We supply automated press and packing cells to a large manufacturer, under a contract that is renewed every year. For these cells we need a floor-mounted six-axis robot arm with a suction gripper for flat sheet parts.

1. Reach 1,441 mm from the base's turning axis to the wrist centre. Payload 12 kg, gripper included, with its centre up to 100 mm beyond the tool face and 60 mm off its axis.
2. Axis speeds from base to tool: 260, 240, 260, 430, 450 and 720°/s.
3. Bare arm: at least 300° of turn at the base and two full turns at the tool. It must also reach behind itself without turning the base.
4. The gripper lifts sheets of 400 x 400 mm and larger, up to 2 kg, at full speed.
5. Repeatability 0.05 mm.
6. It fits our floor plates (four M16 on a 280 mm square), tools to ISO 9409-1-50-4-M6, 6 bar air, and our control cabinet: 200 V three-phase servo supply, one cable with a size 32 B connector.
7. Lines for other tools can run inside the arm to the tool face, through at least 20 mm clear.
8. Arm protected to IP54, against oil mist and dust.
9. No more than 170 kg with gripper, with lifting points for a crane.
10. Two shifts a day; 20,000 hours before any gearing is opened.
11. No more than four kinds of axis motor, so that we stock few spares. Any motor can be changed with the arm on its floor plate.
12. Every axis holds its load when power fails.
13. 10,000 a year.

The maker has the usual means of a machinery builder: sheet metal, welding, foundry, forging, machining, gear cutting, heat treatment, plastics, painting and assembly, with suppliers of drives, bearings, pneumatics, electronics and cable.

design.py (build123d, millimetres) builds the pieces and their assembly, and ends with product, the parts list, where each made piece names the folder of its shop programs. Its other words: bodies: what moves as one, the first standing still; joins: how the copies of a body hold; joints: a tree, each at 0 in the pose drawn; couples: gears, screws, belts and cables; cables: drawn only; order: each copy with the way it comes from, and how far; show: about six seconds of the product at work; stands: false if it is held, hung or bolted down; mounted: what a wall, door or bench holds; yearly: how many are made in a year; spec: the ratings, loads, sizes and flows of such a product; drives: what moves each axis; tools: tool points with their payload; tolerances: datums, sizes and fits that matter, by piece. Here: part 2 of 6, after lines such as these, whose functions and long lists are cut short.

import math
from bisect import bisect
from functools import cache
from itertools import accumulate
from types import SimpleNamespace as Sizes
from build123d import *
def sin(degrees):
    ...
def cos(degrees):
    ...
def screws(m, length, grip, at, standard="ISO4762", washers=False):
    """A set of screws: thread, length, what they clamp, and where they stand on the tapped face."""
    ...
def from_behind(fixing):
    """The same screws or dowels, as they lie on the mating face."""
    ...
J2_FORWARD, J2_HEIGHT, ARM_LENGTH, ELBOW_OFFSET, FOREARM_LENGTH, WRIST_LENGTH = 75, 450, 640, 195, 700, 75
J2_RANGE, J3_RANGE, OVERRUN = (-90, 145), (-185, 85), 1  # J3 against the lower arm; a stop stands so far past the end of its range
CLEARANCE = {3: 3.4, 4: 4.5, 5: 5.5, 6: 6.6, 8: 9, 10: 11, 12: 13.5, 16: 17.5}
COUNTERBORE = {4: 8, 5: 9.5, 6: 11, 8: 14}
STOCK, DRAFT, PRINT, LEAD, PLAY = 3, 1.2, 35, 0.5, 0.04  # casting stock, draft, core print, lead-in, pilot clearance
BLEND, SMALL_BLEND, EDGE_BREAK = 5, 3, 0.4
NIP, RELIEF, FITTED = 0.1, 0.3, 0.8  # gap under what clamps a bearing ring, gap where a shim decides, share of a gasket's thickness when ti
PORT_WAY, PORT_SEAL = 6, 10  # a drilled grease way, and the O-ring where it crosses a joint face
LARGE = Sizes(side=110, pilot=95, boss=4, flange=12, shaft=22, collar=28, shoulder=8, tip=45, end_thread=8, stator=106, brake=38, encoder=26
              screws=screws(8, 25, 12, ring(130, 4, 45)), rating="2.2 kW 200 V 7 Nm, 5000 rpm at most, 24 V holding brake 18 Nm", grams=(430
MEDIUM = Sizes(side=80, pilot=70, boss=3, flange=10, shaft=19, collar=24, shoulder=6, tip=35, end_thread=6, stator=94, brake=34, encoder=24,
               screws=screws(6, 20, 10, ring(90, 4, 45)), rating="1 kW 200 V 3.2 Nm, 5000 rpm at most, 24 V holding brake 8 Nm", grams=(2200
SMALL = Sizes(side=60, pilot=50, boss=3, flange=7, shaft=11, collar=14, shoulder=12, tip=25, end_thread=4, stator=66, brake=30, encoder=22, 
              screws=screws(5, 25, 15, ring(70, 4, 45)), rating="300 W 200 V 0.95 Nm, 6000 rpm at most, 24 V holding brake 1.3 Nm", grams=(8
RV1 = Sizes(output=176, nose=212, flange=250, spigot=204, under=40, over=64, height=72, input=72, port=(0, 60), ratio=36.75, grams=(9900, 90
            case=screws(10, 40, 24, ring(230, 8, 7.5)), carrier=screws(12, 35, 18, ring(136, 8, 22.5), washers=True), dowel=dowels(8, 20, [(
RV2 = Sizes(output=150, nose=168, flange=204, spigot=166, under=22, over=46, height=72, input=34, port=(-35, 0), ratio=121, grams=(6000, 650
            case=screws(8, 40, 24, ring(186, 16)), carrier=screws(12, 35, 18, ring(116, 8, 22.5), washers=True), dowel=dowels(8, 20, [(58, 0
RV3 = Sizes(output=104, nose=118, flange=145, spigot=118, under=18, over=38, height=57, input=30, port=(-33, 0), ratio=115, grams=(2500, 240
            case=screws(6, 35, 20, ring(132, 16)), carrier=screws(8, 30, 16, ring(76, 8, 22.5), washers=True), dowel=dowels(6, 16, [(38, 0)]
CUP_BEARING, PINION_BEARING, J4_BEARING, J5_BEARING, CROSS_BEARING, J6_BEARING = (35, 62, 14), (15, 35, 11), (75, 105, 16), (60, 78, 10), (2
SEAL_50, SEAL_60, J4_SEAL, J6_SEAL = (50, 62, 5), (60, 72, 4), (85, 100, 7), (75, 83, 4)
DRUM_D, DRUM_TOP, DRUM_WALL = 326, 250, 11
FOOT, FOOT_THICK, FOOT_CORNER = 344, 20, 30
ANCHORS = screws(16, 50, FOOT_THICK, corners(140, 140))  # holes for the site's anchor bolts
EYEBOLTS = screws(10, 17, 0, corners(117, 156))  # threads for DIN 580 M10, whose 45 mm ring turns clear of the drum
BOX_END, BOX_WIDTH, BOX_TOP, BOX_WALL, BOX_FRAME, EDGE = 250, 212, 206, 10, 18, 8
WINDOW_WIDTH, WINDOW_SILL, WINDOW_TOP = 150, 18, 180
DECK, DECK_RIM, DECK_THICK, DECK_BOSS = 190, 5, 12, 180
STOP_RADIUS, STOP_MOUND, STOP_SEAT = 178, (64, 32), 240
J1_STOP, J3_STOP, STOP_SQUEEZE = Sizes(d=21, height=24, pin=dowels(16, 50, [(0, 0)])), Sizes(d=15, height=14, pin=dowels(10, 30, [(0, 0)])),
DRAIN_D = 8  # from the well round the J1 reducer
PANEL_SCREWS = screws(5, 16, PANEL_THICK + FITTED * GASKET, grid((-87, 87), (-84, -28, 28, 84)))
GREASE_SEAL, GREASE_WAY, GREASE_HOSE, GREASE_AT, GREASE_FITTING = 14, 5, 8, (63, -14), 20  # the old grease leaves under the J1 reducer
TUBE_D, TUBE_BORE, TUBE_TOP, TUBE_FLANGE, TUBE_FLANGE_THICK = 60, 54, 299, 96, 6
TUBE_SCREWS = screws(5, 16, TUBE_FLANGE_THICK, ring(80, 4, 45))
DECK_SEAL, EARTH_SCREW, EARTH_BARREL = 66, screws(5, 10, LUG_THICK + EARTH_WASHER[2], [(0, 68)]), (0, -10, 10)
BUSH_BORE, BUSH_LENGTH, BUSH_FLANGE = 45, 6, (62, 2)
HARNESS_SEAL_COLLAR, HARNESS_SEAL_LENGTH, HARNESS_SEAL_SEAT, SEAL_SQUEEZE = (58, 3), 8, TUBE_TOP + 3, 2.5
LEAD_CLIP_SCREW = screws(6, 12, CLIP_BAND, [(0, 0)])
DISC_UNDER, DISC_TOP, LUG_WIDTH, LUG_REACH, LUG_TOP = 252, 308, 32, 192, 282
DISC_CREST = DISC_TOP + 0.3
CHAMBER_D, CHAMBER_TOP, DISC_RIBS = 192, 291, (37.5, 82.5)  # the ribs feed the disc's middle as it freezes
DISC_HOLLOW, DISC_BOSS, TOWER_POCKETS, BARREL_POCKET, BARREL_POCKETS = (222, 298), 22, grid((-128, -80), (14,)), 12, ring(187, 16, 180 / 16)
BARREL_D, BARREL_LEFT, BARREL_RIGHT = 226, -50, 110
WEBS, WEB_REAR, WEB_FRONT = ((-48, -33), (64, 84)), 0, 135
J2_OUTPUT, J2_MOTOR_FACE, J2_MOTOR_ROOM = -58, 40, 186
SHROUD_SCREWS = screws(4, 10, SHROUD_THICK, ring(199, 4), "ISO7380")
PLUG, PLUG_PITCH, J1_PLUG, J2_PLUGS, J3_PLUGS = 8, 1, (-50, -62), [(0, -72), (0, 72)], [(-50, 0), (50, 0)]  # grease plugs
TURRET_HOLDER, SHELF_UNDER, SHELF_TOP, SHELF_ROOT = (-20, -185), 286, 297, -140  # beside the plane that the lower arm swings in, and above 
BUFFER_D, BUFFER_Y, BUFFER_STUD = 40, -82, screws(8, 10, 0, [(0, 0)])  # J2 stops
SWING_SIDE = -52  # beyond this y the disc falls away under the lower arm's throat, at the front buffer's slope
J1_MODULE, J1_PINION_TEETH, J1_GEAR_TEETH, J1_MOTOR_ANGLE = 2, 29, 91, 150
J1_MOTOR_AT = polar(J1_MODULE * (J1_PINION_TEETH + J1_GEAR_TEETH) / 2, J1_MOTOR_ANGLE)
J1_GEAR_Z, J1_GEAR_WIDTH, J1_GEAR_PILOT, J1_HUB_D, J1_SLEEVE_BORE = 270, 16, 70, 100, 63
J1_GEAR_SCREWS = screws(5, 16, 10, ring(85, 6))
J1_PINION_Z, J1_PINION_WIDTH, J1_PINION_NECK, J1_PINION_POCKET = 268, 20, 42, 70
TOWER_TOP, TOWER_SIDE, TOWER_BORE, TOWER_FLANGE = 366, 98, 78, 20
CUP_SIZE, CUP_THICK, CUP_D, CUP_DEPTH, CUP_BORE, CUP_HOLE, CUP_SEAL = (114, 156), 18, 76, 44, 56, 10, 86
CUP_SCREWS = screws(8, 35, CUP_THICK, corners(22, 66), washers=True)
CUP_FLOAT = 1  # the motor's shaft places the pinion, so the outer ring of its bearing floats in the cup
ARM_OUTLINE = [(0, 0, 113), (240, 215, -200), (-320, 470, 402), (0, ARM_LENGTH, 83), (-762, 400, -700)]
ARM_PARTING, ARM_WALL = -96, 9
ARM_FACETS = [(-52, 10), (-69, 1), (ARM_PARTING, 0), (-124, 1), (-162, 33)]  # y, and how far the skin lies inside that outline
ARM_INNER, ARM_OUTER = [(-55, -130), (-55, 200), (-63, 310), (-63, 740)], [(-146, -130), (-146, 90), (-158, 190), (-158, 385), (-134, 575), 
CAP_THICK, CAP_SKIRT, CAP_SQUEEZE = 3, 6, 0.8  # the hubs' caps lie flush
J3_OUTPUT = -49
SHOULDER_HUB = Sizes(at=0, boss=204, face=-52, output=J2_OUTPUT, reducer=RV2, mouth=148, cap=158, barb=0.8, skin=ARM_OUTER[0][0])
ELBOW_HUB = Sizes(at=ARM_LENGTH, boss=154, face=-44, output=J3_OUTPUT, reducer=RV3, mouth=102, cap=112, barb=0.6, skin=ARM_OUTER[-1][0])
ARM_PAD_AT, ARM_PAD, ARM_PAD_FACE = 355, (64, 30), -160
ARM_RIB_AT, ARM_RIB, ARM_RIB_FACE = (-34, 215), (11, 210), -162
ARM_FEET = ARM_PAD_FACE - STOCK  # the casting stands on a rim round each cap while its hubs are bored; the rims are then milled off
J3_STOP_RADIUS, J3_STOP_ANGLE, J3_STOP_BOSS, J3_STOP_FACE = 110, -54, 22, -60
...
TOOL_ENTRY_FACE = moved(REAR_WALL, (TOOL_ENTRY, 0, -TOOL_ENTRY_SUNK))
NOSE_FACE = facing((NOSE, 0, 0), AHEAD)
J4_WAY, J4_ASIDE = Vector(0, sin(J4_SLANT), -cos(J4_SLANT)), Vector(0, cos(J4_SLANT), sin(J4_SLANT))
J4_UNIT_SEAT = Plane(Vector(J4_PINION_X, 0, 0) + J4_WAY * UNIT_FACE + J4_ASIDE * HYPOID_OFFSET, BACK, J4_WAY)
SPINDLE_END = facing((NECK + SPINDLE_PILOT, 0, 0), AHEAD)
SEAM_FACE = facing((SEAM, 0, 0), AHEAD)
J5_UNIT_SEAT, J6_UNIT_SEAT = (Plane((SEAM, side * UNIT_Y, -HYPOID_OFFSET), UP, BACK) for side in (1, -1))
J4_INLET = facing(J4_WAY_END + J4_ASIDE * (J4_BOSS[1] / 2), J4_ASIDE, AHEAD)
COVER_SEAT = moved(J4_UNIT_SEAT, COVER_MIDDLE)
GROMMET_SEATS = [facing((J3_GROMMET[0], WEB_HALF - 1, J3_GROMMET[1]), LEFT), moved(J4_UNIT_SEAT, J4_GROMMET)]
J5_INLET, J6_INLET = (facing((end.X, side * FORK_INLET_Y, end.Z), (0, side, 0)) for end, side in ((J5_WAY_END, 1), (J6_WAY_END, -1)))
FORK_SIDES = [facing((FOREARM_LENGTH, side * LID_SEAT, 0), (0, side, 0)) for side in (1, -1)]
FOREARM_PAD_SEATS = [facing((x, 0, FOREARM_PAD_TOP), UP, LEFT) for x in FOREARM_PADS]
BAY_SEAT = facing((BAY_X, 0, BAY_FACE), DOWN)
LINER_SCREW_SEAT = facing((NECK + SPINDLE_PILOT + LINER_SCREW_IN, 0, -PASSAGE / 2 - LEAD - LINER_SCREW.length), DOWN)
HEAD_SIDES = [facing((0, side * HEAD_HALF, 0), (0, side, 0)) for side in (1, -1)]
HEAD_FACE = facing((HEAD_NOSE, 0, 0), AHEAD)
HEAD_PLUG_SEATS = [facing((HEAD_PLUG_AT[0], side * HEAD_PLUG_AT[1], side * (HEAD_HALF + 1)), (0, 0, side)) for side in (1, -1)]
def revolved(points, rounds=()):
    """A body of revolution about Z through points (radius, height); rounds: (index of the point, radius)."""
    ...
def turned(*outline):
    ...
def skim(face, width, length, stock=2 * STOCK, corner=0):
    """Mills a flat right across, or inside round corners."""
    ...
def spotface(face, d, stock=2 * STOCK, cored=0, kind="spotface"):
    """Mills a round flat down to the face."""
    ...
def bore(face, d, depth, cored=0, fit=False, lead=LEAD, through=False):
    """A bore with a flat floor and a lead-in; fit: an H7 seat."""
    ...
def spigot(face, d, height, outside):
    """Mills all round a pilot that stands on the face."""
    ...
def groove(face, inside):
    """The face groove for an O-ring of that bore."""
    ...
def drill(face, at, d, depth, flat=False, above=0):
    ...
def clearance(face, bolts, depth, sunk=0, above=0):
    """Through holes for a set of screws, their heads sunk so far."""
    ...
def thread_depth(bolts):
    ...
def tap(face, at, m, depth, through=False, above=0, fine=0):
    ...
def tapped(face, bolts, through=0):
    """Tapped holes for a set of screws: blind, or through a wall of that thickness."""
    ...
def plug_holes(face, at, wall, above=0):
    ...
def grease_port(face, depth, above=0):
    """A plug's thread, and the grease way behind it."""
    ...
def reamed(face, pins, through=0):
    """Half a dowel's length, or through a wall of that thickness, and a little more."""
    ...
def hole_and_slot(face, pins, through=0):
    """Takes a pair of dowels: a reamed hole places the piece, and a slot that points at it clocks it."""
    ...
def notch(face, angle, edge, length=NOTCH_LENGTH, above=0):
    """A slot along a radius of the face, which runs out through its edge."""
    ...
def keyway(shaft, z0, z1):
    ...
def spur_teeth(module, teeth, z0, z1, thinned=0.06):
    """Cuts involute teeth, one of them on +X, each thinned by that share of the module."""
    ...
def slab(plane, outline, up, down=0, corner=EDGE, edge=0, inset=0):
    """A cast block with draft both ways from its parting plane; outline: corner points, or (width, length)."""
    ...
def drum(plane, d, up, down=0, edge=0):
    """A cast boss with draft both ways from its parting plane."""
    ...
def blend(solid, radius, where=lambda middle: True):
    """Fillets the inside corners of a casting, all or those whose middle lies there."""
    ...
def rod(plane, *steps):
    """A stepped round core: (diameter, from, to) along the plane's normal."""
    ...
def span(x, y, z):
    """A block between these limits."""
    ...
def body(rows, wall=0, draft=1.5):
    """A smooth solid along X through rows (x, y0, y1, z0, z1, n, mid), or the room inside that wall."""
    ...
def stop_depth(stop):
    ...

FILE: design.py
def base_casting():
    parting, lean = Plane.XY.offset(-STOCK), math.tan(math.radians(DRAFT))
    top, floor, inside = DRUM_TOP + STOCK, DECK + DECK_RIM, DRUM_D / 2 - DRUM_WALL
    with BuildPart() as part:
        add(slab(parting, (FOOT, FOOT), FOOT_THICK + STOCK, corner=FOOT_CORNER, edge=3))
        add(drum(parting, DRUM_D + 2 * lean * top, top + STOCK))
        length = BOX_END + 2 * STOCK - 100
        add(slab(moved(parting, (100 + length / 2, 0)), (length, BOX_WIDTH), BOX_TOP + STOCK, corner=12, edge=EDGE))
        with Locations((STOP_RADIUS, 0)):
            add(revolved([(0, BOX_TOP - 4), (STOP_MOUND[0] / 2, BOX_TOP - 4), (STOP_MOUND[1] / 2, STOP_SEAT + STOCK), (0, STOP_SEAT + STOCK)]))
        add(revolved([(0, floor), (inside - 2, floor), (inside, top + 1), (0, top + 1)], [(1, 6)]), mode=Mode.SUBTRACT)
        blend(part.part, BLEND)
        add(drum(J1_STOP_SEAT.offset(STOCK), J1_STOP.pin.d - 3, 0, stop_depth(J1_STOP) + 1), mode=Mode.SUBTRACT)
    return part.part


def base_cores():
    inside, under, boss = DRUM_D / 2 - DRUM_WALL, DECK + DECK_RIM - DECK_THICK, DECK - RV1.carrier.grip - STOCK
    wide = BOX_WIDTH - 2 * BOX_WALL
    with BuildPart() as core:
        add(revolved([(0, -PRINT), (inside + 4, -PRINT), (inside + 5, -STOCK), (inside + 1, under), (DECK_BOSS / 2 + 12, under), (DECK_BOSS / 2, boss), (0, boss)], [(3, 6)]))
        for start, top in ((90, under - 6), (DRUM_D / 2 + 6, BOX_TOP - BOX_WALL - 2)):
            end = BOX_END - BOX_FRAME
            add(slab(Plane(((start + end) / 2, 0, BOX_WALL)), (end - start, wide), top - BOX_WALL, edge=4))
        add(slab(Plane((BOX_END, 0, WINDOW_SILL)), (2 * PRINT, WINDOW_WIDTH), WINDOW_TOP - WINDOW_SILL, corner=6))
    return [core.part]


def make_base():
    with BuildPart() as part:
        add(base_casting())
        add(base_cores(), mode=Mode.SUBTRACT)
        sole = facing(((BOX_END - FOOT / 2) / 2, 0, 0), DOWN)
        skim(sole, BOX_END + FOOT / 2 + 16, FOOT + 4)
        clearance(level(0, DOWN), ANCHORS, FOOT_THICK)
        tapped(level(0, DOWN), EYEBOLTS, through=FOOT_THICK + 1)
        clearance(turn_over(GRIP_FOOT, BOX_WALL), GRIP_SCREWS, BOX_WALL, sunk=BOX_WALL - GRIP_SCREWS.grip)
        notch(level(0, DOWN), -90, FOOT / 2, (FOOT - DRUM_D) / 2 + DRUM_WALL)  # lets out condensate
        spotface(DECK_UNDER, DECK_BOSS - 12)
        tapped(DECK_UNDER, TUBE_SCREWS)
        tapped(DECK_UNDER, EARTH_SCREW)
        skim(facing((20, 0, DRUM_TOP), UP), DRUM_D + 44, DRUM_D + 6)
        bore(DECK_FACE.offset(DECK_RIM), RV1.output, DECK_RIM, fit=True)
        bore(DECK_FACE, TUBE_D, RV1.carrier.grip, fit=True, through=True)
        clearance(DECK_FACE, RV1.carrier, RV1.carrier.grip)
        reamed(DECK_FACE, RV1.dowel)
        for face in (DECK_FACE, DECK_UNDER):
            groove(face, DECK_SEAL)
        plug_holes(GREASE_SEAT, [(0, 0)], RV1.carrier.grip)
        groove(moved(DECK_FACE, RV1.port), GREASE_SEAL)
        drill(DRAIN_SEAT, [(0, 0)], DRAIN_D, 2 * DRUM_WALL)
        spotface(J1_STOP_SEAT, STOP_MOUND[1] + 10, stock=DRUM_TOP - STOP_SEAT)
        bore(J1_STOP_SEAT, J1_STOP.pin.d, stop_depth(J1_STOP), fit=True)
        notch(level(DRUM_TOP), 90, DRUM_D / 2)
        skim(PANEL_FACE, BOX_WIDTH + 4, BOX_TOP + 10, stock=7)
        tapped(PANEL_FACE, PANEL_SCREWS)
    return part.part


def across_y(x=0, z=0, y=0):
    """The plane y = const, with X along x and Y down."""
    return facing((x, y, z), LEFT)


def side_view(points):
    return [(x, -z) for x, z in points]


def block_xz(x, z):
    return side_view([(x[0], z[0]), (x[1], z[0]), (x[1], z[1]), (x[0], z[1])])


def turret_casting():
    radius, (x, y), under = DRUM_D / 2, J1_MOTOR_AT, DISC_UNDER - 2 * STOCK
    with BuildPart() as part:
        add(revolved([(0, under - 1), (radius, under - 1), (radius, DISC_TOP + 0.5), (0, DISC_TOP + 0.5)], [(2, EDGE + 1)]))
        add(slab(across_y(), block_xz((-2 * radius, 2 * radius), (under, DISC_CREST)), radius + 5, radius + 5), mode=Mode.INTERSECT)
        add(slab(across_y(), block_xz((radius - 10, LUG_REACH), (DISC_UNDER + 3, LUG_TOP)), LUG_WIDTH / 2, LUG_WIDTH / 2, corner=5, edge=2))
        add(drum(across_y(J2_FORWARD, J2_HEIGHT), BARREL_D + 2, BARREL_RIGHT + STOCK, STOCK - BARREL_LEFT, edge=7))
        for y0, y1 in WEBS:
            outline = block_xz((WEB_REAR, WEB_FRONT), (DISC_TOP - 14, J2_HEIGHT - 70))
            add(slab(across_y(y=y0), outline, y1 - y0, corner=4) if y0 > 0 else slab(across_y(y=y1), outline, 0, y1 - y0, corner=4))
        blend(part.part, BLEND, lambda p: abs(p.Z - DISC_TOP) > 10)
        blend(part.part, SMALL_BLEND, lambda p: p.Y < 0)
        add(slab(across_y(), block_xz((x - TOWER_SIDE / 2, x + TOWER_SIDE / 2), (DISC_TOP - 20, TOWER_TOP - 6)), y + TOWER_SIDE / 2, edge=5))
        (middle, side), half = TURRET_HOLDER, HOLDER.foot / 2 + 4
        shelf = block_xz((middle - half, middle + half), (SHELF_UNDER, SHELF_TOP + STOCK + 1))
        add(slab(across_y(y=SHELF_ROOT), shelf, 0, SHELF_ROOT - side + HOLDER.width / 2 + 2, corner=3))
        slope = [(p.X, p.Z) for p in (BUFFER_SEATS[0].from_local_coords((u, 0)) for u in (-50, 70))]
        ramp = [*slope, *((radius + 20, z) for _, z in slope[::-1])]
        add(slab(across_y(y=-radius), side_view(ramp), radius + SWING_SIDE, corner=4, inset=-(radius + BUFFER_Y) * sin(DRAFT) / cos(DRAFT)), mode=Mode.SUBTRACT)
        flange = block_xz((x - CUP_SIZE[0] / 2, x + CUP_SIZE[0] / 2), (TOWER_TOP - TOWER_FLANGE, TOWER_TOP + 7))
        add(slab(across_y(), flange, y + CUP_SIZE[1] / 2, CUP_SIZE[1] / 2 - y, corner=5))
    return part.part


def disc_hollow():
    """A channel in the disc's underside, round the bosses of the reducer's screws, the pinion and the front buffer."""
    (inner, outer), foot, under, roof = (d / 2 for d in DISC_HOLLOW), DISC_UNDER - PRINT - 1, DISC_UNDER - 2, CHAMBER_TOP - 1
    with BuildPart() as core:
        add(revolved([(0, foot), (outer, foot), (outer, roof), (inner, roof), (inner, under), (0, under)], [(2, SMALL_BLEND), (3, SMALL_BLEND)]))
        with BuildSketch(Plane.XY.offset(under)):
            with Locations(*from_behind(RV1.case).at):
                Circle(DISC_BOSS / 2)
            with Locations(J1_MOTOR_AT):
                Circle(J1_PINION_POCKET / 2 + 7)
            for angle in DISC_RIBS:
                Rectangle(DRUM_D, DISC_BOSS + 2, rotation=angle, align=(Align.MIN, Align.CENTER))
        extrude(amount=DISC_TOP - under, mode=Mode.SUBTRACT)
        add(slab(moved(BUFFER_SEATS[0], (0, 0, -9)), (80, 2 * (SWING_SIDE - BUFFER_Y + 10)), 50), mode=Mode.SUBTRACT)
        add(rod(BUFFER_SEATS[0], (2 * BUFFER_STUD.m, -DISC_BOSS, 0)), mode=Mode.SUBTRACT)
    return core.part


def turret_cores():
    seat, floor = J2_SEAT.origin.Y - STOCK, J2_OUTPUT + RV2.height + 3
    shoulder = rod(across_y(J2_FORWARD, J2_HEIGHT), (RV2.flange - 4, BARREL_LEFT - PRINT, seat), (RV2.spigot - 6, seat, floor),
                   (LARGE.pilot - 6, floor, J2_MOTOR_FACE + STOCK), (J2_MOTOR_ROOM, J2_MOTOR_FACE + STOCK, BARREL_RIGHT + PRINT))
    shoulder += [drum(moved(across_y(J2_FORWARD, J2_HEIGHT, seat - 1), at), BARREL_POCKET, J2_MOTOR_FACE - seat - 8) for at in BARREL_POCKETS]
    (x, y), step, half = J1_MOTOR_AT, TOWER_TOP - CUP_DEPTH + 1, TOWER_BORE / 2
    with BuildPart() as chamber:
        add(rod(Plane.XY, (CHAMBER_D - 6, DISC_UNDER - PRINT, CHAMBER_TOP - STOCK)))
        add(rod(Plane((x, y, 0)), (J1_PINION_POCKET - 3, J1_PINION_Z, step), (TOWER_BORE - 4, step, TOWER_TOP + 10)))
        add(slab(across_y(), block_xz((x - half, x + half), (TOWER_TOP + 2.4, TOWER_TOP + PRINT)), y + half, corner=3))
        add(disc_hollow())
        for at in TOWER_POCKETS:
            add(drum(Plane((*at, CHAMBER_TOP - 6)), BARREL_POCKET + 2, TOWER_TOP - TOWER_FLANGE - CHAMBER_TOP + 10))
    return [shoulder, chamber.part]


def make_turret():
    with BuildPart() as part:
        add(turret_casting())
        add(turret_cores(), mode=Mode.SUBTRACT)
        under = facing((0, 0, DISC_UNDER), DOWN)
        skim(under, DRUM_D + 6, DRUM_D + 6, stock=7)
        bore(under, RV1.flange + 4, J1_SEAT.origin.Z - DISC_UNDER, cored=CHAMBER_D - 6, lead=0)
        pilot = RV1.height - RV1.over + 1
        bore(J1_SEAT, RV1.spigot, pilot, cored=CHAMBER_D - 6, fit=True, lead=1)
        roof = facing((0, 0, CHAMBER_TOP), DOWN)
        bore(J1_SEAT.offset(-pilot), CHAMBER_D, CHAMBER_TOP - J1_SEAT.origin.Z - pilot - STOCK, cored=CHAMBER_D - 6, lead=0)
        spotface(roof, CHAMBER_D, stock=STOCK)
        bore(roof, SEAL_60[1], SEAL_60[2], fit=True)
        bore(roof.offset(-SEAL_60[2]), TUBE_D + 3, HARNESS_SEAL_SEAT - CHAMBER_TOP - SEAL_60[2], lead=0)
        bore(level(HARNESS_SEAL_SEAT, DOWN), TUBE_BORE, DISC_TOP + 1 - HARNESS_SEAL_SEAT, fit=True, through=True)
        notch(under, 90, DRUM_D / 2)
        plug_holes(roof, [(J1_PLUG[0], -J1_PLUG[1])], DISC_TOP + 1 - CHAMBER_TOP)
        plug_holes(TOWER_PLUG, [(0, 0)], (TOWER_SIDE - J1_PINION_POCKET) / 2 + 1)
        tapped(J1_SEAT, RV1.case)
        mouth = facing((J2_FORWARD, BARREL_LEFT, J2_HEIGHT), RIGHT)
        spotface(mouth, BARREL_D + 4, cored=RV2.flange - 4)
        bore(mouth, RV2.flange + 2, J2_SEAT.origin.Y - BARREL_LEFT - STOCK, cored=RV2.flange - 4)
        spotface(J2_SEAT, RV2.flange + 2, stock=STOCK, cored=RV2.spigot - 6)
        bore(J2_SEAT, RV2.spigot, RV2.height - RV2.over + 1, cored=RV2.spigot - 6, fit=True, lead=1)
        tapped(J2_SEAT, RV2.case)
        notch(mouth, 180, BARREL_D / 2)
        for seat in BUFFER_SEATS:
            tapped(seat, BUFFER_STUD)
        for seat in LEAD_CLIP_SEATS:
            tapped(seat, LEAD_CLIP_SCREW)
        spotface(SHROUD_SEAT, BARREL_D + 4, cored=J2_MOTOR_ROOM)
        tapped(SHROUD_SEAT, SHROUD_SCREWS)
        wall = J2_MOTOR_FACE - J2_OUTPUT - RV2.height - 3
        spotface(J2_MOTOR_SEAT, J2_MOTOR_ROOM - 16, stock=STOCK, cored=LARGE.pilot - 6)
        bore(J2_MOTOR_SEAT, LARGE.pilot, wall, cored=LARGE.pilot - 6, fit=True, through=True)
        tapped(J2_MOTOR_SEAT, LARGE.screws)
        plug_holes(J2_MOTOR_SEAT, J2_PLUGS, wall)
        skim(TOWER_FACE, CUP_SIZE[0] + 2, CUP_SIZE[1] + 2, stock=8)
        bore(TOWER_FACE, TOWER_BORE, CUP_DEPTH + 2, cored=J1_PINION_POCKET - 6)
        bore(TOWER_FACE.offset(-CUP_DEPTH - 2), J1_PINION_POCKET, TOWER_TOP - CUP_DEPTH - J1_PINION_Z + 1, lead=0)
        groove(TOWER_FACE, CUP_SEAL)
        tapped(TOWER_FACE, CUP_SCREWS, through=TOWER_FLANGE)
        skim(HOLDER_PAD, HOLDER.foot + 26, HOLDER.width + 18, corner=10)
        tapped(HOLDER_PAD, HOLDER.screws, through=SHELF_TOP - SHELF_UNDER)
    return part.part


HUBS = (SHOULDER_HUB, ELBOW_HUB)


def hub_face(hub, y, out):
    return facing((0, y, hub.at), out, UP)


def hub_outlet(hub):
    """Under the hub's cap, where the old grease leaves the reducer's output side."""
    return moved(hub_face(hub, hub.output - hub.reducer.carrier.grip, RIGHT), hub.reducer.port)


def arm_outline(y, inset):
    """Arcs, and the straight lines that touch them."""
    arcs, lines = [(Vector(x, y, z), radius - inset) for x, z, radius in ARM_OUTLINE], []
    for (a, ra), (b, rb) in zip(arcs, arcs[1:] + arcs[:1]):
        out = (b - a).normalized().rotate(Axis.Y, math.degrees(math.acos((ra - rb) / (b - a).length)))
        lines.append(Edge.make_line(a + out * ra, b + out * rb))
    return Wire([edge for line, after in zip(lines, lines[1:] + lines[:1]) for edge in (line, Edge.make_tangent_arc(line @ 1, line % 1, after @ 0))])


def arm_body(wall=0):
    """The faceted skin, or the room inside that wall."""
    with BuildPart() as part:
        with BuildSketch(Plane.YZ):
            Polygon(*((y - wall, z) for y, z in ARM_INNER), *((y + wall, z) for y, z in ARM_OUTER[::-1]), align=None)
        extrude(amount=BARREL_D, both=True)
        add(Solid.make_loft([arm_outline(y, inset + wall * (1 + inset / 100)) for y, inset in ARM_FACETS], ruled=True), mode=Mode.INTERSECT)
    return part.part


@cache
def lower_arm_casting():
    with BuildPart() as part:
        add(arm_body())
        for hub in HUBS:
            add(drum(hub_face(hub, ARM_PARTING + 24, LEFT), hub.boss, hub.face + STOCK - ARM_PARTING - 24))
            add(drum(hub_face(hub, hub.skin + 1, RIGHT), hub.cap + 2, hub.skin + 1 - ARM_FEET))
            add(drum(hub_face(hub, hub.face + STOCK, LEFT), hub.reducer.output - 6, 0, hub.face - hub.output), mode=Mode.SUBTRACT)
        add(slab(ARM_PAD_SEAT.offset(-8), ARM_PAD, 8 + STOCK))
        add(slab(facing((ARM_RIB_AT[0], ARM_RIB_FACE + 20, ARM_RIB_AT[1]), RIGHT), ARM_RIB, 20, corner=5, edge=3))
        add(drum(J3_STOP_SEAT.offset(-8), J3_STOP_BOSS, 8 + STOCK))
    return part.part


@cache
def lower_arm_cores():
    with BuildPart() as core:
        add(arm_body(ARM_WALL))
        for hub in HUBS:
            floor = hub.output - hub.reducer.carrier.grip - STOCK
            add(drum(hub_face(hub, floor, LEFT), hub.reducer.output + 24, 40), mode=Mode.SUBTRACT)
            add(drum(hub_face(hub, ARM_PARTING - 1, LEFT), hub.boss - 2 * ARM_WALL, floor - ARM_PARTING + 1, edge=SMALL_BLEND))
            add(drum(hub_face(hub, hub.skin + 2 * ARM_WALL, RIGHT), hub.mouth - 5, hub.skin - ARM_FEET + 2 * ARM_WALL + PRINT))
            add(drum(hub_face(hub, ARM_PARTING + 1, LEFT), hub.reducer.input + 11, hub.face - ARM_PARTING + PRINT))
        add(slab(moved(turn_over(J3_STOP_SEAT), (8, 0)), (J3_STOP_BOSS + 16, J3_STOP_BOSS), stop_depth(J3_STOP) + 7, corner=10, edge=4), mode=Mode.SUBTRACT)
    return [core.part]


def make_lower_arm():
    with BuildPart() as part:
        add(lower_arm_casting())
        add(lower_arm_cores(), mode=Mode.SUBTRACT)
        for hub in HUBS:
            reducer, hole = hub.reducer, hub.reducer.input + 10
            spotface(hub_face(hub, hub.face, LEFT), hub.boss + 2, stock=STOCK + 1, cored=reducer.output - 8)
            bore(hub_face(hub, hub.face, LEFT), reducer.output, hub.face - hub.output, cored=hole, fit=True)
            clearance(hub_face(hub, hub.output, LEFT), reducer.carrier, reducer.carrier.grip + STOCK)
            reamed(hub_face(hub, hub.output, LEFT), reducer.dowel)
            spotface(hub_face(hub, hub.skin, RIGHT), hub.cap + 4, stock=hub.skin - ARM_FEET + 1, cored=hub.mouth - 8)
            bore(hub_face(hub, hub.skin, RIGHT), hub.cap, CAP_THICK, cored=hub.mouth - 6, lead=0)
            bore(hub_face(hub, hub.skin + CAP_THICK, RIGHT), hub.mouth, ARM_WALL - CAP_THICK + 0.5, cored=hub.mouth - 6, through=True)
            spotface(hub_face(hub, hub.output - reducer.carrier.grip, RIGHT), hub.mouth - 6, stock=STOCK + 1, cored=hole)
            notch(hub_face(hub, hub.face, LEFT), -90, hub.boss / 2)
            grease_port(hub_outlet(hub), reducer.carrier.grip + 0.5)
            groove(moved(hub_face(hub, hub.output, LEFT), reducer.port), PORT_SEAL)
        spotface(J3_STOP_SEAT, J3_STOP_BOSS + 2)
        reamed(J3_STOP_SEAT, J3_STOP.pin, through=stop_depth(J3_STOP))
        skim(ARM_PAD_SEAT, ARM_PAD[0] + 2, ARM_PAD[1] + 2)
        tapped(ARM_PAD_SEAT, BRACKET_SCREWS, through=15)
    return part.part


def j4_boss_outline(wall=0):
    face = COVER_SEAT.offset(STOCK)
    high, low = (face.origin + J4_ASIDE * (side * J4_BOSS[1] / 2) for side in (1, -1))
    root = high - J4_WAY * UNIT_FACE
    with BuildSketch(Plane.YZ.offset(face.origin.X)) as outline:
        Polygon((-WEB_HALF, -40), (-8, low.Z - 2), (low.Y, low.Z), (high.Y, high.Z), (root.Y, root.Z), align=None)
        fillet(outline.vertices().sort_by(Axis.Y)[0], 14)
        if wall:
            offset(amount=-wall)
    return outline.sketch


def j4_boss():
    """Carries the slanting J4 gear unit, and runs into the neck with a keel."""
    length, x = J4_BOSS[0], COVER_SEAT.origin.X
    with BuildPart() as part:
        extrude(j4_boss_outline(), length, both=True)
        add(slab(across_y(), block_xz((x - length / 2 - 2, x + length / 2 + 2), (2 * CHIN, 60)), 2 * BOX_HALF, BOX_HALF), mode=Mode.INTERSECT)
        fillet(part.edges().filter_by(lambda edge: abs((edge % 0.5).dot(J4_WAY)) > 0.999 and edge.center().Y > BOX_HALF), COVER_CORNER + 8)
    return part.part


def j4_boss_room():
    with BuildPart() as room:
        extrude(j4_boss_outline(ELBOW_WALL + 2), J4_BOSS[0] / 2 - 13, both=True)
        add(rod(COVER_SEAT, (2 * J4_BOSS[0], -J4_BOSS_FLOOR, 0)), mode=Mode.SUBTRACT)
        with BuildSketch(J4_UNIT_SEAT):
            SlotCenterPoint((0, UNIT_BOSS / 2), (0, 0), UNIT_BOSS - 2)
        extrude(amount=-UNIT_FACE, mode=Mode.SUBTRACT)
    return room.part


def elbow_casting():
    (start, slim), (full, round_off), radius = *NECK_SWELL, NECK_D / 2
    with BuildPart() as part:
        add(slab(across_y(), side_view(ELBOW_BOX), BOX_HALF, BOX_HALF, corner=7, edge=4))
        add(slab(across_y(), side_view(ELBOW_WEB), WEB_HALF - 1, WEB_HALF - 1, corner=16, edge=10))
        add(drum(across_y(0, -ELBOW_OFFSET), ELBOW_BARREL_D + 1, ELBOW_RIGHT, STOCK - ELBOW_LEFT, edge=4))
        blend(part.part, BLEND)
        with Locations(facing((0, 0, 0), AHEAD)):
            add(revolved([(0, start), (slim, start), (radius, full), (radius, NOSE + STOCK - 1), (0, NOSE + STOCK + 1)], [(2, round_off)]))
        add(neck_flare())
        add(slab(HATCH_SEAT.offset(-8), HATCH_SIZE, 8 + STOCK))
        add(drum(CONDUIT_SEAT.offset(ENTRY_FACE + BOX_HALF - 4), ENTRY_BOSS + 2, STOCK + 4 - ENTRY_FACE - BOX_HALF, edge=6))
        add(j4_boss())
        for end, sense in zip(J3_RANGE, (-1, 1)):
            outline = [Vector(out, sense * (J3_STOP.d / 2 - 1 + back)).rotate(Axis.Z, J3_STOP_ANGLE + end + sense * OVERRUN) for out, back in J3_LUG]
            add(slab(across_y(0, -ELBOW_OFFSET), side_view([(p.X, p.Y) for p in outline]), 0, J3_LUG_WIDTH, corner=4, edge=2))
    return part.part

def neck_flare():
    """The box's front runs into the round neck."""
    radius, foot = NECK_D / 2 - 0.5, BROW - 2
    with BuildPart() as part:
        with Locations(facing((0, 0, 0), AHEAD)):
            add(revolved([(radius - 8, foot - 8), (radius + NECK_BLEND + 2, foot - 8), (radius + NECK_BLEND + 2, foot), (radius, foot), (radius, foot + NECK_BLEND + 2), (radius - 8, foot + NECK_BLEND + 2)], [(3, NECK_BLEND)]))
        add(span((0, NOSE), (2 - BOX_HALF, BOX_HALF - 2), (0, ROOF)), mode=Mode.INTERSECT)
    return part.part


def unit_core(face, neck=0):
    """Cores the bore of a gear unit, and the pinion's way so far beyond it."""
    floor = UNIT_NOSE - UNIT_FACE + 2
    return rod(face, *[(HYPOID_HOLE[0] - 4, floor - neck, floor)] * bool(neck), (UNIT_SPIGOT - 4, floor, 2 * STOCK))


def elbow_cores():
    bulkhead, along = J4_CHAMBER_END - J4_BULKHEAD, facing((0, 0, 0), AHEAD)
    with BuildPart() as room:
        add(slab(across_y(), side_view(ELBOW_BOX), BOX_HALF - ELBOW_WALL, BOX_HALF - ELBOW_WALL, corner=6, edge=4, inset=ELBOW_WALL))
        web = [(-32.5, 10), *ELBOW_WEB[1:-1], (ELBOW_WEB[-2][0], 10)]
        add(slab(across_y(), side_view(web), WEB_HALF - ELBOW_WALL - 1, WEB_HALF - ELBOW_WALL - 1, corner=8, edge=4, inset=ELBOW_WALL))
        add(span((bulkhead, NOSE), (-BOX_HALF, BOX_HALF), (-J4_PLUG_AT[2] - PLUG, J4_PLUG_AT[2] + PLUG)), mode=Mode.SUBTRACT)
        add(j4_boss_room())
        add(rod(along, (NECK_D - 2 * ELBOW_WALL, bulkhead, NOSE)), mode=Mode.SUBTRACT)
        add(rod(across_y(0, -ELBOW_OFFSET), (ELBOW_BARREL_D - 4, -BOX_HALF, BOX_HALF)), mode=Mode.SUBTRACT)
        add(rod(along, (BUSH_FLANGE[0] + 8, bulkhead - 50, bulkhead), (SEAL_50[0] - 2, bulkhead, J4_CHAMBER_END + STOCK), (J4_CHAMBER - 6, J4_CHAMBER_END + STOCK, NOSE + PRINT)))
        add(unit_core(J4_UNIT_SEAT, HYPOID_HOLE[1] + 2 * STOCK))
        add(rod(CONDUIT_SEAT, (ENTRY_ROOM, ENTRY_FACE + BOX_HALF - 2 * ELBOW_WALL, -ELBOW_WALL - CUFF_NUT[1])))
        with BuildSketch(CONDUIT_SEAT.offset(-ELBOW_WALL)):  # traps the conduit's nut
            RegularPolygon(CUFF_NUT[0] / 2 + 0.5, 6, major_radius=False)
        extrude(amount=-CUFF_NUT[1])
        add(drum(CONDUIT_SEAT.offset(-ELBOW_WALL), CUFF_THREAD - 5, ELBOW_WALL + PRINT))
        add(slab(HATCH_SEAT.offset(-16), HATCH_WINDOW, 16 + PRINT))
    seat, floor = J3_SEAT.origin.Y - STOCK, J3_OUTPUT + RV3.height + 3
    barrel = rod(across_y(0, -ELBOW_OFFSET), (RV3.flange - 4, ELBOW_LEFT - PRINT, seat), (RV3.spigot - 6, seat, floor),
                 (MEDIUM.pilot - 6, floor, J3_MOTOR_FACE + STOCK), (J3_MOTOR_ROOM, J3_MOTOR_FACE + STOCK, ELBOW_RIGHT + PRINT))
    return [room.part, barrel]


def unit_seat(face, inlet):
    """The bore, seal grooves, threads and grease way for a gear unit; the bore's floor clamps the outer rings of the pinion's bearings."""
    bore(face, UNIT_SPIGOT, UNIT_FACE - UNIT_NOSE, fit=True)
    drill(face.offset(UNIT_NOSE - UNIT_FACE), [(0, 0)], *HYPOID_HOLE, flat=True)
    groove(face, UNIT_SEAL)
    tap(face, UNIT_LONG_SCREWS.at + UNIT_LUG_SCREWS.at, UNIT_LUG_SCREWS.m, thread_depth(UNIT_LUG_SCREWS))
    port = moved(face, UNIT_PORT)
    groove(port, PORT_SEAL)
    drill(port, [(0, 0)], GREASE_WAY, UNIT_PORT_DEPTH)
    grease_port(inlet, (inlet.origin - port.origin).dot(inlet.z_dir) + PORT_WAY / 2, above=2)


def make_elbow_housing():
    with BuildPart() as part:
        add(elbow_casting())
        add(elbow_cores(), mode=Mode.SUBTRACT)
        mouth = facing((0, ELBOW_LEFT, -ELBOW_OFFSET), RIGHT)
        spotface(mouth, ELBOW_BARREL_D + 4, cored=RV3.flange - 4)
        bore(mouth, RV3.flange + 2, J3_SEAT.origin.Y - ELBOW_LEFT - STOCK, cored=RV3.flange - 4)
        spotface(J3_SEAT, RV3.flange + 2, stock=STOCK, cored=RV3.spigot - 6)
        bore(J3_SEAT, RV3.spigot, RV3.height - RV3.over + 1, cored=RV3.spigot - 6, fit=True, lead=1)
        tapped(J3_SEAT, RV3.case)
        notch(mouth, 180, ELBOW_BARREL_D / 2)
        spotface(CONDUIT_SEAT, ENTRY_BOSS + 2, cored=CUFF_THREAD - 6)
        bore(CONDUIT_SEAT, CUFF_THREAD + 0.5, ELBOW_WALL, cored=CUFF_THREAD - 6, through=True)
        for seat in ELBOW_PLUG_SEATS:
            plug_holes(seat, [(0, 0)], ELBOW_WALL)
        wall = J3_MOTOR_FACE - J3_OUTPUT - RV3.height - 3
        spotface(J3_MOTOR_SEAT, J3_MOTOR_ROOM - 6, stock=STOCK, cored=MEDIUM.pilot - 6)
        bore(J3_MOTOR_SEAT, MEDIUM.pilot, wall, cored=MEDIUM.pilot - 6, fit=True, through=True)
        tapped(J3_MOTOR_SEAT, MEDIUM.screws)
        plug_holes(J3_MOTOR_SEAT, J3_PLUGS, wall)
        skim(HATCH_SEAT, HATCH_SIZE[0] + 2, HATCH_SIZE[1] + 2)
        tapped(HATCH_SEAT, HATCH_SCREWS, through=11)
        spotface(NOSE_FACE, NECK_D + 4, cored=J4_CHAMBER - 6)
        bore(NOSE_FACE, J4_BEARING[1], NOSE - J4_REAR, cored=J4_CHAMBER - 6, fit=True)
        bore(facing((J4_REAR, 0, 0), AHEAD), J4_CHAMBER, J4_REAR - J4_CHAMBER_END - STOCK, cored=J4_CHAMBER - 6, lead=0)
        floor = facing((J4_CHAMBER_END, 0, 0), AHEAD)
        spotface(floor, J4_CHAMBER, stock=STOCK, cored=SEAL_50[0] - 2)
        bore(floor, SEAL_50[1], SEAL_50[2], cored=SEAL_50[0] - 2, fit=True)
        bore(floor.offset(-SEAL_50[2]), TUBE_BORE, J4_BULKHEAD - SEAL_50[2], cored=SEAL_50[0] - 2, fit=True, lead=0, through=True)
        spotface(TOOL_ENTRY_FACE, TOOL_ENTRY_SEAT, stock=STOCK)
        bore(TOOL_ENTRY_FACE, PASSAGE, ELBOW_WALL, through=True)
        tapped(NOSE_FACE, J4_RETAINER_SCREWS)
        groove(NOSE_FACE, J4_RETAINER_SEAL)
        for seat in J4_PLUG_SEATS:
            drill(seat.offset(7), [(0, 0)], PLUG_SPOT, 7, flat=True)
            plug_holes(seat, [(0, 0)], 23)
        skim(COVER_SEAT, J4_BOSS[0] + 26, J4_BOSS[1] + 4, stock=STOCK + 1, corner=10)
        tapped(COVER_SEAT, COVER_SCREWS)
        for seat, wall in zip(GROMMET_SEATS, (ELBOW_WALL, J4_BOSS_FLOOR)):
            drill(seat, [(0, 0)], GROMMET_HOLE, wall + 2)
        unit_seat(J4_UNIT_SEAT, J4_INLET)
    return part.part


@cache
def forearm_skin():
    return body(FOREARM_ROWS)


def seam_ears(length):
    """They reach so far to either side of the seam; each casting keeps its own half."""
    return [slab(facing((SEAM, y, EAR_ROOT), DOWN), (2 * length, EAR_WIDTH), EAR_ROOT - EAR_TIP, corner=4, edge=SMALL_BLEND) for y, _ in EAR_SCREWS.at]


@cache
def forearm_casting():
    with BuildPart() as part:
        add(forearm_skin())
        add(seam_ears(FORK_BOSS[2]))
        add(slab(Plane(((NECK + SEAM) / 2, 0, 0)), (SEAM - NECK + 9, 300), 85, 85), mode=Mode.INTERSECT)
        for seat in FOREARM_PAD_SEATS:
            add(slab(seat.offset(-10), FOREARM_PAD[::-1], 10 + STOCK, corner=6))
        add(drum(Plane((*EYE_AT, EYE_TOP - 15)), EYE_BOSS, 15 + STOCK))
        blend(part.part, SMALL_BLEND - 1)
        add(slab(BAY_SEAT.offset(-20), BAY_SIZE, 20 + STOCK))
    return part.part


@cache
def forearm_cores():
    (width, inside, length), floor = FORK_BOSS, NECK + SPINDLE_PILOT + NECK_SCREWS.grip + STOCK
    with BuildPart() as core:
        add(body(FOREARM_ROWS, FOREARM_WALL))
        add(span((floor, SEAM + PRINT), (-130, 130), (-90, 90)), mode=Mode.INTERSECT)
        for z in ((inside, 90), (-90, -inside)):
            for y in {y for y, _ in FORK_SCREWS.at + FORK_DOWELS.at}:
                add(span((SEAM - length, SEAM + 2 * STOCK), (y - width / 2, y + width / 2), z), mode=Mode.SUBTRACT)
        for at in FOREARM_PLUGS:
            add(drum(Plane((*at, PLUG_BOSS[1])), PLUG_BOSS[0], 16), mode=Mode.SUBTRACT)
        for seat in FOREARM_PAD_SEATS:
            add(slab(seat.offset(-2 * FOREARM_WALL), PAD_HOLLOW, FOREARM_WALL + 2, corner=4, edge=3))
        add(slab(BAY_SEAT.offset(-BAY_FRAME), BAY_SIZE, BAY_FRAME), mode=Mode.SUBTRACT)
        add(slab(BAY_SEAT.offset(-20), BAY_WINDOW, 20 + PRINT))
        add(rod(facing((0, 0, 0), AHEAD), (LINER_D - 6, NECK - PRINT, floor + 5)))
    return [core.part]


def make_forearm():
    with BuildPart() as part:
        add(forearm_casting())
        add(forearm_cores(), mode=Mode.SUBTRACT)
        neck, floor = facing((NECK, 0, 0), BACK), turn_over(SPINDLE_END)
        spotface(neck, NECK_D + 4, cored=LINER_D - 6)
        bore(neck, J4_SEAL[0], SPINDLE_PILOT, cored=LINER_D - 6, fit=True)
        bore(floor, LINER_D + 0.5, NECK_SCREWS.grip + STOCK, cored=LINER_D - 6, through=True)
        clearance(floor, NECK_SCREWS, NECK_SCREWS.grip + STOCK)
        reamed(floor, NECK_DOWEL)
        notch(neck, -90, FOREARM_ROWS[0][4])
        spotface(turn_over(floor, NECK_SCREWS.grip), 82, stock=STOCK + 1, cored=LINER_D + 0.5, kind="backface")
        skim(moved(SEAM_FACE, (0, -3)), 2 * (SEAM_HALF + STOCK), 146)
        tapped(SEAM_FACE, FORK_SCREWS)
        tapped(SEAM_FACE, EAR_SCREWS)
        reamed(SEAM_FACE, FORK_DOWELS)
        for seat in FOREARM_PAD_SEATS:
            skim(seat, FOREARM_PAD[1] + 2, FOREARM_PAD[0] + 2)
            tapped(seat, CLIP.screws, through=13)
        eye = facing((*EYE_AT, EYE_TOP), UP)
        spotface(eye, EYE_BOSS + 6)
        plug_holes(eye, [(0, 0)], 13)
        plug_holes(level(FOREARM_PLUG_TOP), FOREARM_PLUGS, 11, above=5)  # for the leak test of the motor bay
        skim(BAY_SEAT, BAY_SIZE[0] + 4, BAY_SIZE[1] + 4)
        tapped(BAY_SEAT, BAY_SCREWS)
        sunk = LINER_SCREW_SEAT.origin.Z - FOREARM_ROWS[1][3]
        drill(LINER_SCREW_SEAT.offset(sunk), LINER_SCREW.at, COUNTERBORE[LINER_SCREW.m], sunk, flat=True)
        tap(LINER_SCREW_SEAT, LINER_SCREW.at, LINER_SCREW.m, LINER_SCREW.length - 1, through=True, above=LEAD)
    return part.part


@cache
def fork_casting():
    with BuildPart() as part:
        add(forearm_skin())
        add(seam_ears(EAR_SCREWS.grip + STOCK))
        add(slab(Plane((SEAM + 100, 0, 0)), (207, 300), 85, 85), mode=Mode.INTERSECT)
        revolve(part.faces().sort_by(Axis.X)[-1].split(Plane.XY), Axis((FOREARM_LENGTH, 0, 0), LEFT), 180)
        add(rod(turn_over(SEAM_FACE), (ROOT_BOSS[0] + 2 * STOCK, 0, PRINT)) & slab(Plane((SEAM, 0, 0)), (2 * (ROOT_BOSS[1] + STOCK), 2 * SEAM_HALF), 85, 85))
    return part.part


def fork_cores():
    (flat, sweep), half, middle, floor = FORK_ARCH, FORK_GAP / 2, across_y(FOREARM_LENGTH), J5_SEAT + J5_BEARING[2] + STOCK
    with BuildPart() as core:
        with Locations(middle):
            add(revolved([(0, -half), (FORK_ROOT - sweep, -half), (FORK_ROOT, -flat - 6), (FORK_ROOT, flat + 6), (FORK_ROOT - sweep, half), (0, half)], [(k, sweep) for k in (1, 2, 3, 4)]))
        add(slab(Plane((SEAM, 0, 0)), (2 * (UNIT_FACE + CHEEK_RADIUS + 8), 2 * SEAM_HALF), CHEEK_RADIUS + 10, CHEEK_RADIUS + 10), mode=Mode.INTERSECT)
        for side in (middle, turn_over(middle)):
            add(rod(side, (SEAL_SHOULDER - 6, 0, J5_SEAT + 2), (J5_BEARING[1] - 4, J5_SEAT + 2, floor), (FORK_POCKET - 6, floor, CHEEK + PRINT)))
    with BuildPart() as roots:
        for y in ((half + ROOT_WALL, SEAM_HALF), (-SEAM_HALF, -half - ROOT_WALL)):
            add(span((SEAM + ROOT_PLATE, FOREARM_LENGTH - 36), y, (2, SEAM_HALF)))
        add(body(FOREARM_ROWS, ROOT_WALL), mode=Mode.INTERSECT)
        add(rod(middle, (FORK_POCKET + 2 * ROOT_WALL, -SEAM_HALF, SEAM_HALF)), mode=Mode.SUBTRACT)
        for seat in (J5_UNIT_SEAT, J6_UNIT_SEAT):
            add(rod(seat, (UNIT_BOSS, -UNIT_FACE, 0)), mode=Mode.SUBTRACT)
            add(unit_core(seat))
            add(slab(moved(seat, (UNIT_PORT[0] + PORT_SEAL + ROOT_WINDOW[0] / 2, 0, 2 * STOCK)), ROOT_WINDOW, 0, ROOT_PLATE + 2 * STOCK + 2, corner=10))
        for at in ROOT_POCKETS:
            add(drum(moved(SEAM_FACE, (*at, -2 * STOCK)), ROOT_POCKET, ROOT_PLATE))
        for side in (1, -1):
            add(slab(Plane((SEAM - 1.5 - PRINT / 2, side * UNIT_Y, 0)), (PRINT, UNIT_BOSS + 6), 58, 62, corner=2))
    return [core.part, *roots.solids()]


def make_wrist_fork():
    with BuildPart() as part:
        add(fork_casting())
        add(fork_cores(), mode=Mode.SUBTRACT)
        rear, (boss, proud) = turn_over(SEAM_FACE), ROOT_BOSS
        spotface(rear.offset(proud), boss + 12)
        spigot(rear, boss, proud, 2 * SEAM_HALF + 22)
        bore(rear.offset(proud), LINER_D + 0.5, LINER_SEAT)
        bore(rear.offset(proud - LINER_SEAT), PASSAGE, 12, lead=0, through=True)
        hole_and_slot(rear, FORK_DOWELS)
        clearance(rear, FORK_SCREWS, FORK_SCREWS.grip + 2)
        drill(SEAM_FACE.offset(28), FORK_SCREWS.at, COUNTERBORE[FORK_SCREWS.m], 28 - FORK_SCREWS.grip, flat=True)
        for y, z in EAR_SCREWS.at:
            seat = moved(SEAM_FACE, (y, z + (COUNTERBORE[EAR_SCREWS.m] - EAR_SWEEP) / 2, EAR_SCREWS.grip))
            spotface(seat, EAR_SWEEP, stock=STOCK + 1, cored=EAR_SWEEP_FREE, kind="backface")
        clearance(rear, from_behind(EAR_SCREWS), EAR_SCREWS.grip)
        unit_seat(J5_UNIT_SEAT, J5_INLET)
        unit_seat(J6_UNIT_SEAT, J6_INLET)
        for side in FORK_SIDES:
            floor = LID_SEAT - J5_SEAT - J5_BEARING[2]
            bore(side.offset(CHEEK - LID_SEAT), LID_D + 1, CHEEK - LID_SEAT - LID_DOME[0][1] + 1, cored=FORK_POCKET - 6, lead=0)
            bore(side.offset(LID_DOME[0][1] - 1), LID_D, LID_DOME[0][1] - 1, cored=FORK_POCKET - 6, fit=True, lead=0)
            bore(side, FORK_POCKET, floor - STOCK, cored=FORK_POCKET - 6, lead=0)
            spotface(side.offset(-floor), FORK_POCKET, stock=STOCK, cored=SEAL_SHOULDER - 6)
            bore(side.offset(-floor), J5_BEARING[1], J5_BEARING[2], cored=SEAL_SHOULDER - 6, fit=True)
            bore(side.offset(J5_SEAT - LID_SEAT), SEAL_60[1], SEAL_60[2], cored=SEAL_SHOULDER - 6, fit=True)
            bore(side.offset(J5_SEAT - SEAL_60[2] - LID_SEAT), SEAL_SHOULDER, J5_SEAT - SEAL_60[2] - FORK_GAP / 2, cored=SEAL_SHOULDER - 6, lead=0, through=True)
        plug_holes(level(FORK_PLUG_TOP), FORK_PLUGS, 16, above=4)
        notch(facing((FOREARM_LENGTH, 0, CHEEK_RADIUS), UP), 90, FORK_GAP / 2 + 4, above=1)
    return part.part


def head_casting():
    half = HEAD_HALF + STOCK
    with BuildPart() as part:
        add(drum(across_y(), HEAD_D, half, half))
        with BuildSketch(Plane.YZ):
            Polygon((1 - half, -HEAD_HALF), (0, -HEAD_HALF - 1), (half - 1, -HEAD_HALF), (half - 1, HEAD_HALF), (0, HEAD_HALF + 1), (1 - half, HEAD_HALF), align=None)
            fillet(vertices().filter_by(lambda v: abs(v.X) > 1), HEAD_CORNER)
        extrude(amount=HEAD_NOSE + STOCK + 2, dir=AHEAD)
        add(rod(facing((0, 0, 0), BACK), (HEAD_BOSS, 0, STOCK + 2 - HEAD_BACK)))
        add(slab(across_y(), block_xz((HEAD_BACK - STOCK - 1, HEAD_NOSE + STOCK + 1), (-HEAD_D, HEAD_D)), half + 1, half + 1), mode=Mode.INTERSECT)
    return part.part


def head_cores():
    with BuildPart() as core:
        add(rod(facing((0, 0, 0), AHEAD), (SEAL_50[0] - 2, HEAD_BACK - PRINT, HEAD_ROOM_END), (HEAD_ROOM, HEAD_ROOM_END, HEAD_NOSE + PRINT)))
        add(rod(facing((0, 0, 0), RIGHT), (-2 * HEAD_ROOM_END - 1.5, 0, HEAD_ROOM / 2 + 0.5)))
    return [core.part]


def make_wrist_head():
    with BuildPart() as part:
        add(head_casting())
        add(head_cores(), mode=Mode.SUBTRACT)
        for side in HEAD_SIDES:
            skim(side, HEAD_D + 12, HEAD_D + 4)
            tapped(side, HUB_SCREWS, through=19)
        driven, idle = HEAD_SIDES
        bore(driven, HUB_PILOT, HUB_PILOT_DEPTH + 1, fit=True)
        bore(driven.offset(-HUB_PILOT_DEPTH - 1), HUB_BORE, 9, lead=0, through=True)
        hole_and_slot(driven, HUB_DOWELS)
        notch(driven, -90, HEAD_D / 2)
        bore(idle, TRUNNION_PILOT, HEAD_HALF - HEAD_ROOM / 2, fit=True, through=True)
        for seat in HEAD_PLUG_SEATS:  # grease goes in at the fork's plugs, through both journals, and out here
            plug_holes(seat, [(0, 0)], 15)
        skim(HEAD_FACE, HEAD_D, HEAD_D)
        bore(HEAD_FACE, J6_BEARING[1], HEAD_NOSE - J6_SEAT, cored=HEAD_ROOM, fit=True)
        tapped(HEAD_FACE, J6_RETAINER_SCREWS)
        back = facing((HEAD_BACK, 0, 0), BACK)
        skim(back, HEAD_D, HEAD_BOSS + 4)
        bore(back, SEAL_50[1], SEAL_50[2], cored=SEAL_50[0] - 2, fit=True)
        bore(back.offset(-SEAL_50[2]), SEAL_50[0] + 4, HEAD_ROOM_END - HEAD_BACK - SEAL_50[2], cored=SEAL_50[0] - 2, lead=0, through=True)
    return part.part


def cup_casting():
    parting = Plane.XY.offset(CUP_THICK + STOCK)
    with BuildPart() as part:
        add(slab(parting, CUP_SIZE, 0, CUP_THICK + 2 * STOCK, corner=12))
        add(drum(parting, CUP_D + 9, 0, CUP_THICK + CUP_DEPTH + 2 * STOCK))
        add(drum(parting, LARGE.pilot - 6, 0, LARGE.boss + 1), mode=Mode.SUBTRACT)
        add(drum(parting, CUP_BORE - 4, 0, CUP_THICK + CUP_DEPTH + 2 * STOCK - 6), mode=Mode.SUBTRACT)
    return part.part


def make_motor_cup():
    """Carries the J1 motor and the pinion's bearing; with the brake released it slides in its oversize holes until the teeth have no play, and is clamped."""
    with BuildPart() as part:
        add(cup_casting())
        top, under, end = Plane.XY.offset(CUP_THICK), facing((0, 0, 0), DOWN), facing((0, 0, -CUP_DEPTH), DOWN)
        skim(top, CUP_SIZE[0] + 2, CUP_SIZE[1] + 2)
        bore(top, LARGE.pilot, LARGE.boss + 1, fit=True)
        bore(top.offset(-LARGE.boss - 1), CUP_BORE, CUP_THICK + CUP_DEPTH - LARGE.boss - CUP_BEARING[2], lead=0)
        tapped(top, LARGE.screws, through=CUP_THICK + STOCK)
        drill(top, CUP_SCREWS.at, CUP_HOLE, CUP_THICK + STOCK)
        spotface(end, CUP_D + 10)
        spigot(under, CUP_D, CUP_DEPTH, math.hypot(*CUP_SIZE))
        bore(end, CUP_BEARING[1], CUP_BEARING[2] + CUP_FLOAT, fit=True)
    return part.part


UNIT_MIDDLE = ((UNIT_SIZE[0] - UNIT_SIZE[1]) / 2, 0)


def gear_housing_casting():
    parting = Plane.XY.offset(UNIT_BODY + 2)
    with BuildPart() as part:
        add(slab(moved(parting, UNIT_MIDDLE), UNIT_SIZE, 0, UNIT_BODY + 4, corner=UNIT_CORNER))
        add(drum(parting, UNIT_SPIGOT + 8, 0, UNIT_BODY + UNIT_FACE - UNIT_NOSE + 4))
        add(drum(parting, SPUR_MODULE * SPUR_WHEEL_TEETH, 0, UNIT_BODY - UNIT_FLOOR), mode=Mode.SUBTRACT)
        add(drum(moved(parting, (SPUR_DISTANCE, 0)), SPUR_MODULE * SPUR_PINION_TEETH + 2, 0, UNIT_BODY - UNIT_FLOOR), mode=Mode.SUBTRACT)
        add(slab(moved(parting, (SPUR_DISTANCE / 2, 0)), (SPUR_DISTANCE, 15), 0, UNIT_BODY - UNIT_FLOOR, corner=3), mode=Mode.SUBTRACT)
        add(drum(Plane.XY.offset(UNIT_NOSE - UNIT_FACE - 2), PINION_BEARING[1] - 4, UNIT_SPAN + PINION_BEARING[2]), mode=Mode.SUBTRACT)
    return part.part


def make_gear_housing():
    """Holds a hypoid pinion's four bearings and the spur pair."""
    length, seat = UNIT_FACE - UNIT_NOSE - RELIEF, UNIT_SPAN + PINION_BEARING[2] - RELIEF
    with BuildPart() as part:
        add(gear_housing_casting())
        top, under, end = Plane.XY.offset(UNIT_BODY), facing((0, 0, 0), DOWN), facing((0, 0, -length), DOWN)
        skim(moved(top, UNIT_MIDDLE), UNIT_SIZE[0] + 2, UNIT_SIZE[1] + 2, stock=STOCK)
        bore(top, SPUR_MODULE * SPUR_WHEEL_TEETH + 5, UNIT_BODY - UNIT_FLOOR, lead=0)
        bore(moved(top, (SPUR_DISTANCE, 0)), SPUR_MODULE * SPUR_PINION_TEETH + 6, UNIT_BODY - UNIT_FLOOR, lead=0)
        drill(level(UNIT_FLOOR), [(SPUR_DISTANCE, 0)], *SCREW_RECESS, flat=True)
        drill(level(UNIT_FLOOR), [UNIT_PORT], GREASE_WAY, UNIT_FLOOR + 0.5)
        tapped(top, UNIT_BENCH_SCREWS)
        reamed(top, UNIT_DOWELS)
        drill(top, UNIT_LONG_SCREWS.at + UNIT_LUG_SCREWS.at, CLEARANCE[5], UNIT_BODY + STOCK)
        spotface(end, UNIT_SPIGOT + 10, stock=STOCK)
        spigot(under, UNIT_SPIGOT - PLAY, length, 2 * math.hypot(UNIT_SIZE[0] - UNIT_SIZE[1] / 2, UNIT_SIZE[1] / 2))
        bore(end, PINION_BEARING[1], seat, fit=True)
        bore(end.offset(-seat), PINION_SHOULDER, 4, lead=0)
    return part.part


# ---------------------------------------------------------------- Turned pieces and gears
def make_centre_tube():
    """Guides the harness through the J1 reducer."""
    length, d = TUBE_TOP - DECK_UNDER.origin.Z, TUBE_D - PLAY
    with BuildPart() as part:
        turned((TUBE_BORE, -TUBE_FLANGE_THICK, 1.5), (TUBE_FLANGE, -TUBE_FLANGE_THICK, LEAD), (TUBE_FLANGE, 0, LEAD), (d, 0), (d, length, 1), (TUBE_BORE, length, 1))
        clearance(level(-TUBE_FLANGE_THICK, DOWN), TUBE_SCREWS, TUBE_FLANGE_THICK)
    return part.part


def make_centre_gear():
    # Its flanks and the J1 pinion's go to a gear grinder after hardening
    d = J1_MODULE * (J1_GEAR_TEETH + 2)
    with BuildPart() as part:
        turned((J1_GEAR_PILOT, 0, LEAD), (d, 0, LEAD), (d, J1_GEAR_WIDTH, LEAD), (J1_GEAR_PILOT, J1_GEAR_WIDTH, LEAD))
        clearance(level(J1_GEAR_WIDTH), J1_GEAR_SCREWS, J1_GEAR_WIDTH, sunk=J1_GEAR_WIDTH - J1_GEAR_SCREWS.grip)
        spur_teeth(J1_MODULE, J1_GEAR_TEETH, 0, J1_GEAR_WIDTH)
    return part.part


J1_PINION_SEAT, J1_PINION_TOP = TOWER_TOP - CUP_DEPTH - J1_PINION_Z, TOWER_TOP + CUP_THICK - LARGE.shoulder - J1_PINION_Z
J1_PINION_SCREW = screws(LARGE.end_thread, 75, J1_PINION_TOP + LARGE.shoulder - LARGE.tip - 10, [(0, 0)])

def make_j1_pinion():
    """Keyed to the motor shaft and drawn onto it by a screw from below."""
    d, seat, top = J1_MODULE * (J1_PINION_TEETH + 2), CUP_BEARING[0] + 0.01, J1_PINION_TOP
    floor, past = top - LARGE.tip + LARGE.shoulder - 5, J1_PINION_SEAT + CUP_BEARING[2] + 2
    with BuildPart() as part:
        turned((COUNTERBORE[8], 0), (d, 0, LEAD), (d, J1_PINION_WIDTH, LEAD), (J1_PINION_NECK, J1_PINION_WIDTH), (J1_PINION_NECK, J1_PINION_SEAT, LEAD), (seat, J1_PINION_SEAT),
               (seat, past), (seat - 0.41, past + 1), (seat - 0.41, top, LEAD), (LARGE.shaft, top, LEAD), (LARGE.shaft, floor + 6), (LARGE.shaft + 6, floor + 6), (LARGE.shaft + 6, floor + 2),
               (LARGE.shaft, floor + 2), (LARGE.shaft, floor), (CLEARANCE[8], floor), (CLEARANCE[8], 10), (COUNTERBORE[8], 10))
        keyway(LARGE.shaft, floor + 4, top)
        spur_teeth(J1_MODULE, J1_PINION_TEETH, 0, J1_PINION_WIDTH)
    return part.part


SPUR_PINION_WIDTH = SMALL.tip - SMALL.shoulder + 0.5


def make_spur_pinion():
    d = SPUR_MODULE * (SPUR_PINION_TEETH + 2)
    with BuildPart() as part:
        turned((SMALL.shaft, 0, 0.3), (d, 0, 0.3), (d, SPUR_PINION_WIDTH, 0.3), (SMALL.shaft, SPUR_PINION_WIDTH, 0.3))
        keyway(SMALL.shaft, 0, SPUR_PINION_WIDTH)
        spur_teeth(SPUR_MODULE, SPUR_PINION_TEETH, 0, SPUR_PINION_WIDTH)
    return part.part


def make_spur_wheel():
    # Keyed to the hypoid pinion's shaft, as the shop cuts no hypoid teeth
    d, hub, top = SPUR_MODULE * (SPUR_WHEEL_TEETH + 2), PINION_BEARING[0] + 5, SPUR_HUB + SPUR_WIDTH
    with BuildPart() as part:
        turned((HYPOID_END_D, 0, 0.3), (hub, 0, 0.3), (hub, SPUR_HUB), (d, SPUR_HUB, 0.3), (d, top, 0.3), (HYPOID_END_D, top, 0.3))
        keyway(HYPOID_END_D, 0, top)
        spur_teeth(SPUR_MODULE, SPUR_WHEEL_TEETH, SPUR_HUB, top)
    return part.part


def spacer(inside, outside, length):
    with BuildPart() as part:
        turned((inside, 0, 0.3), (outside, 0, 0.3), (outside, length, 0.3), (inside, length, 0.3))
    return part.part
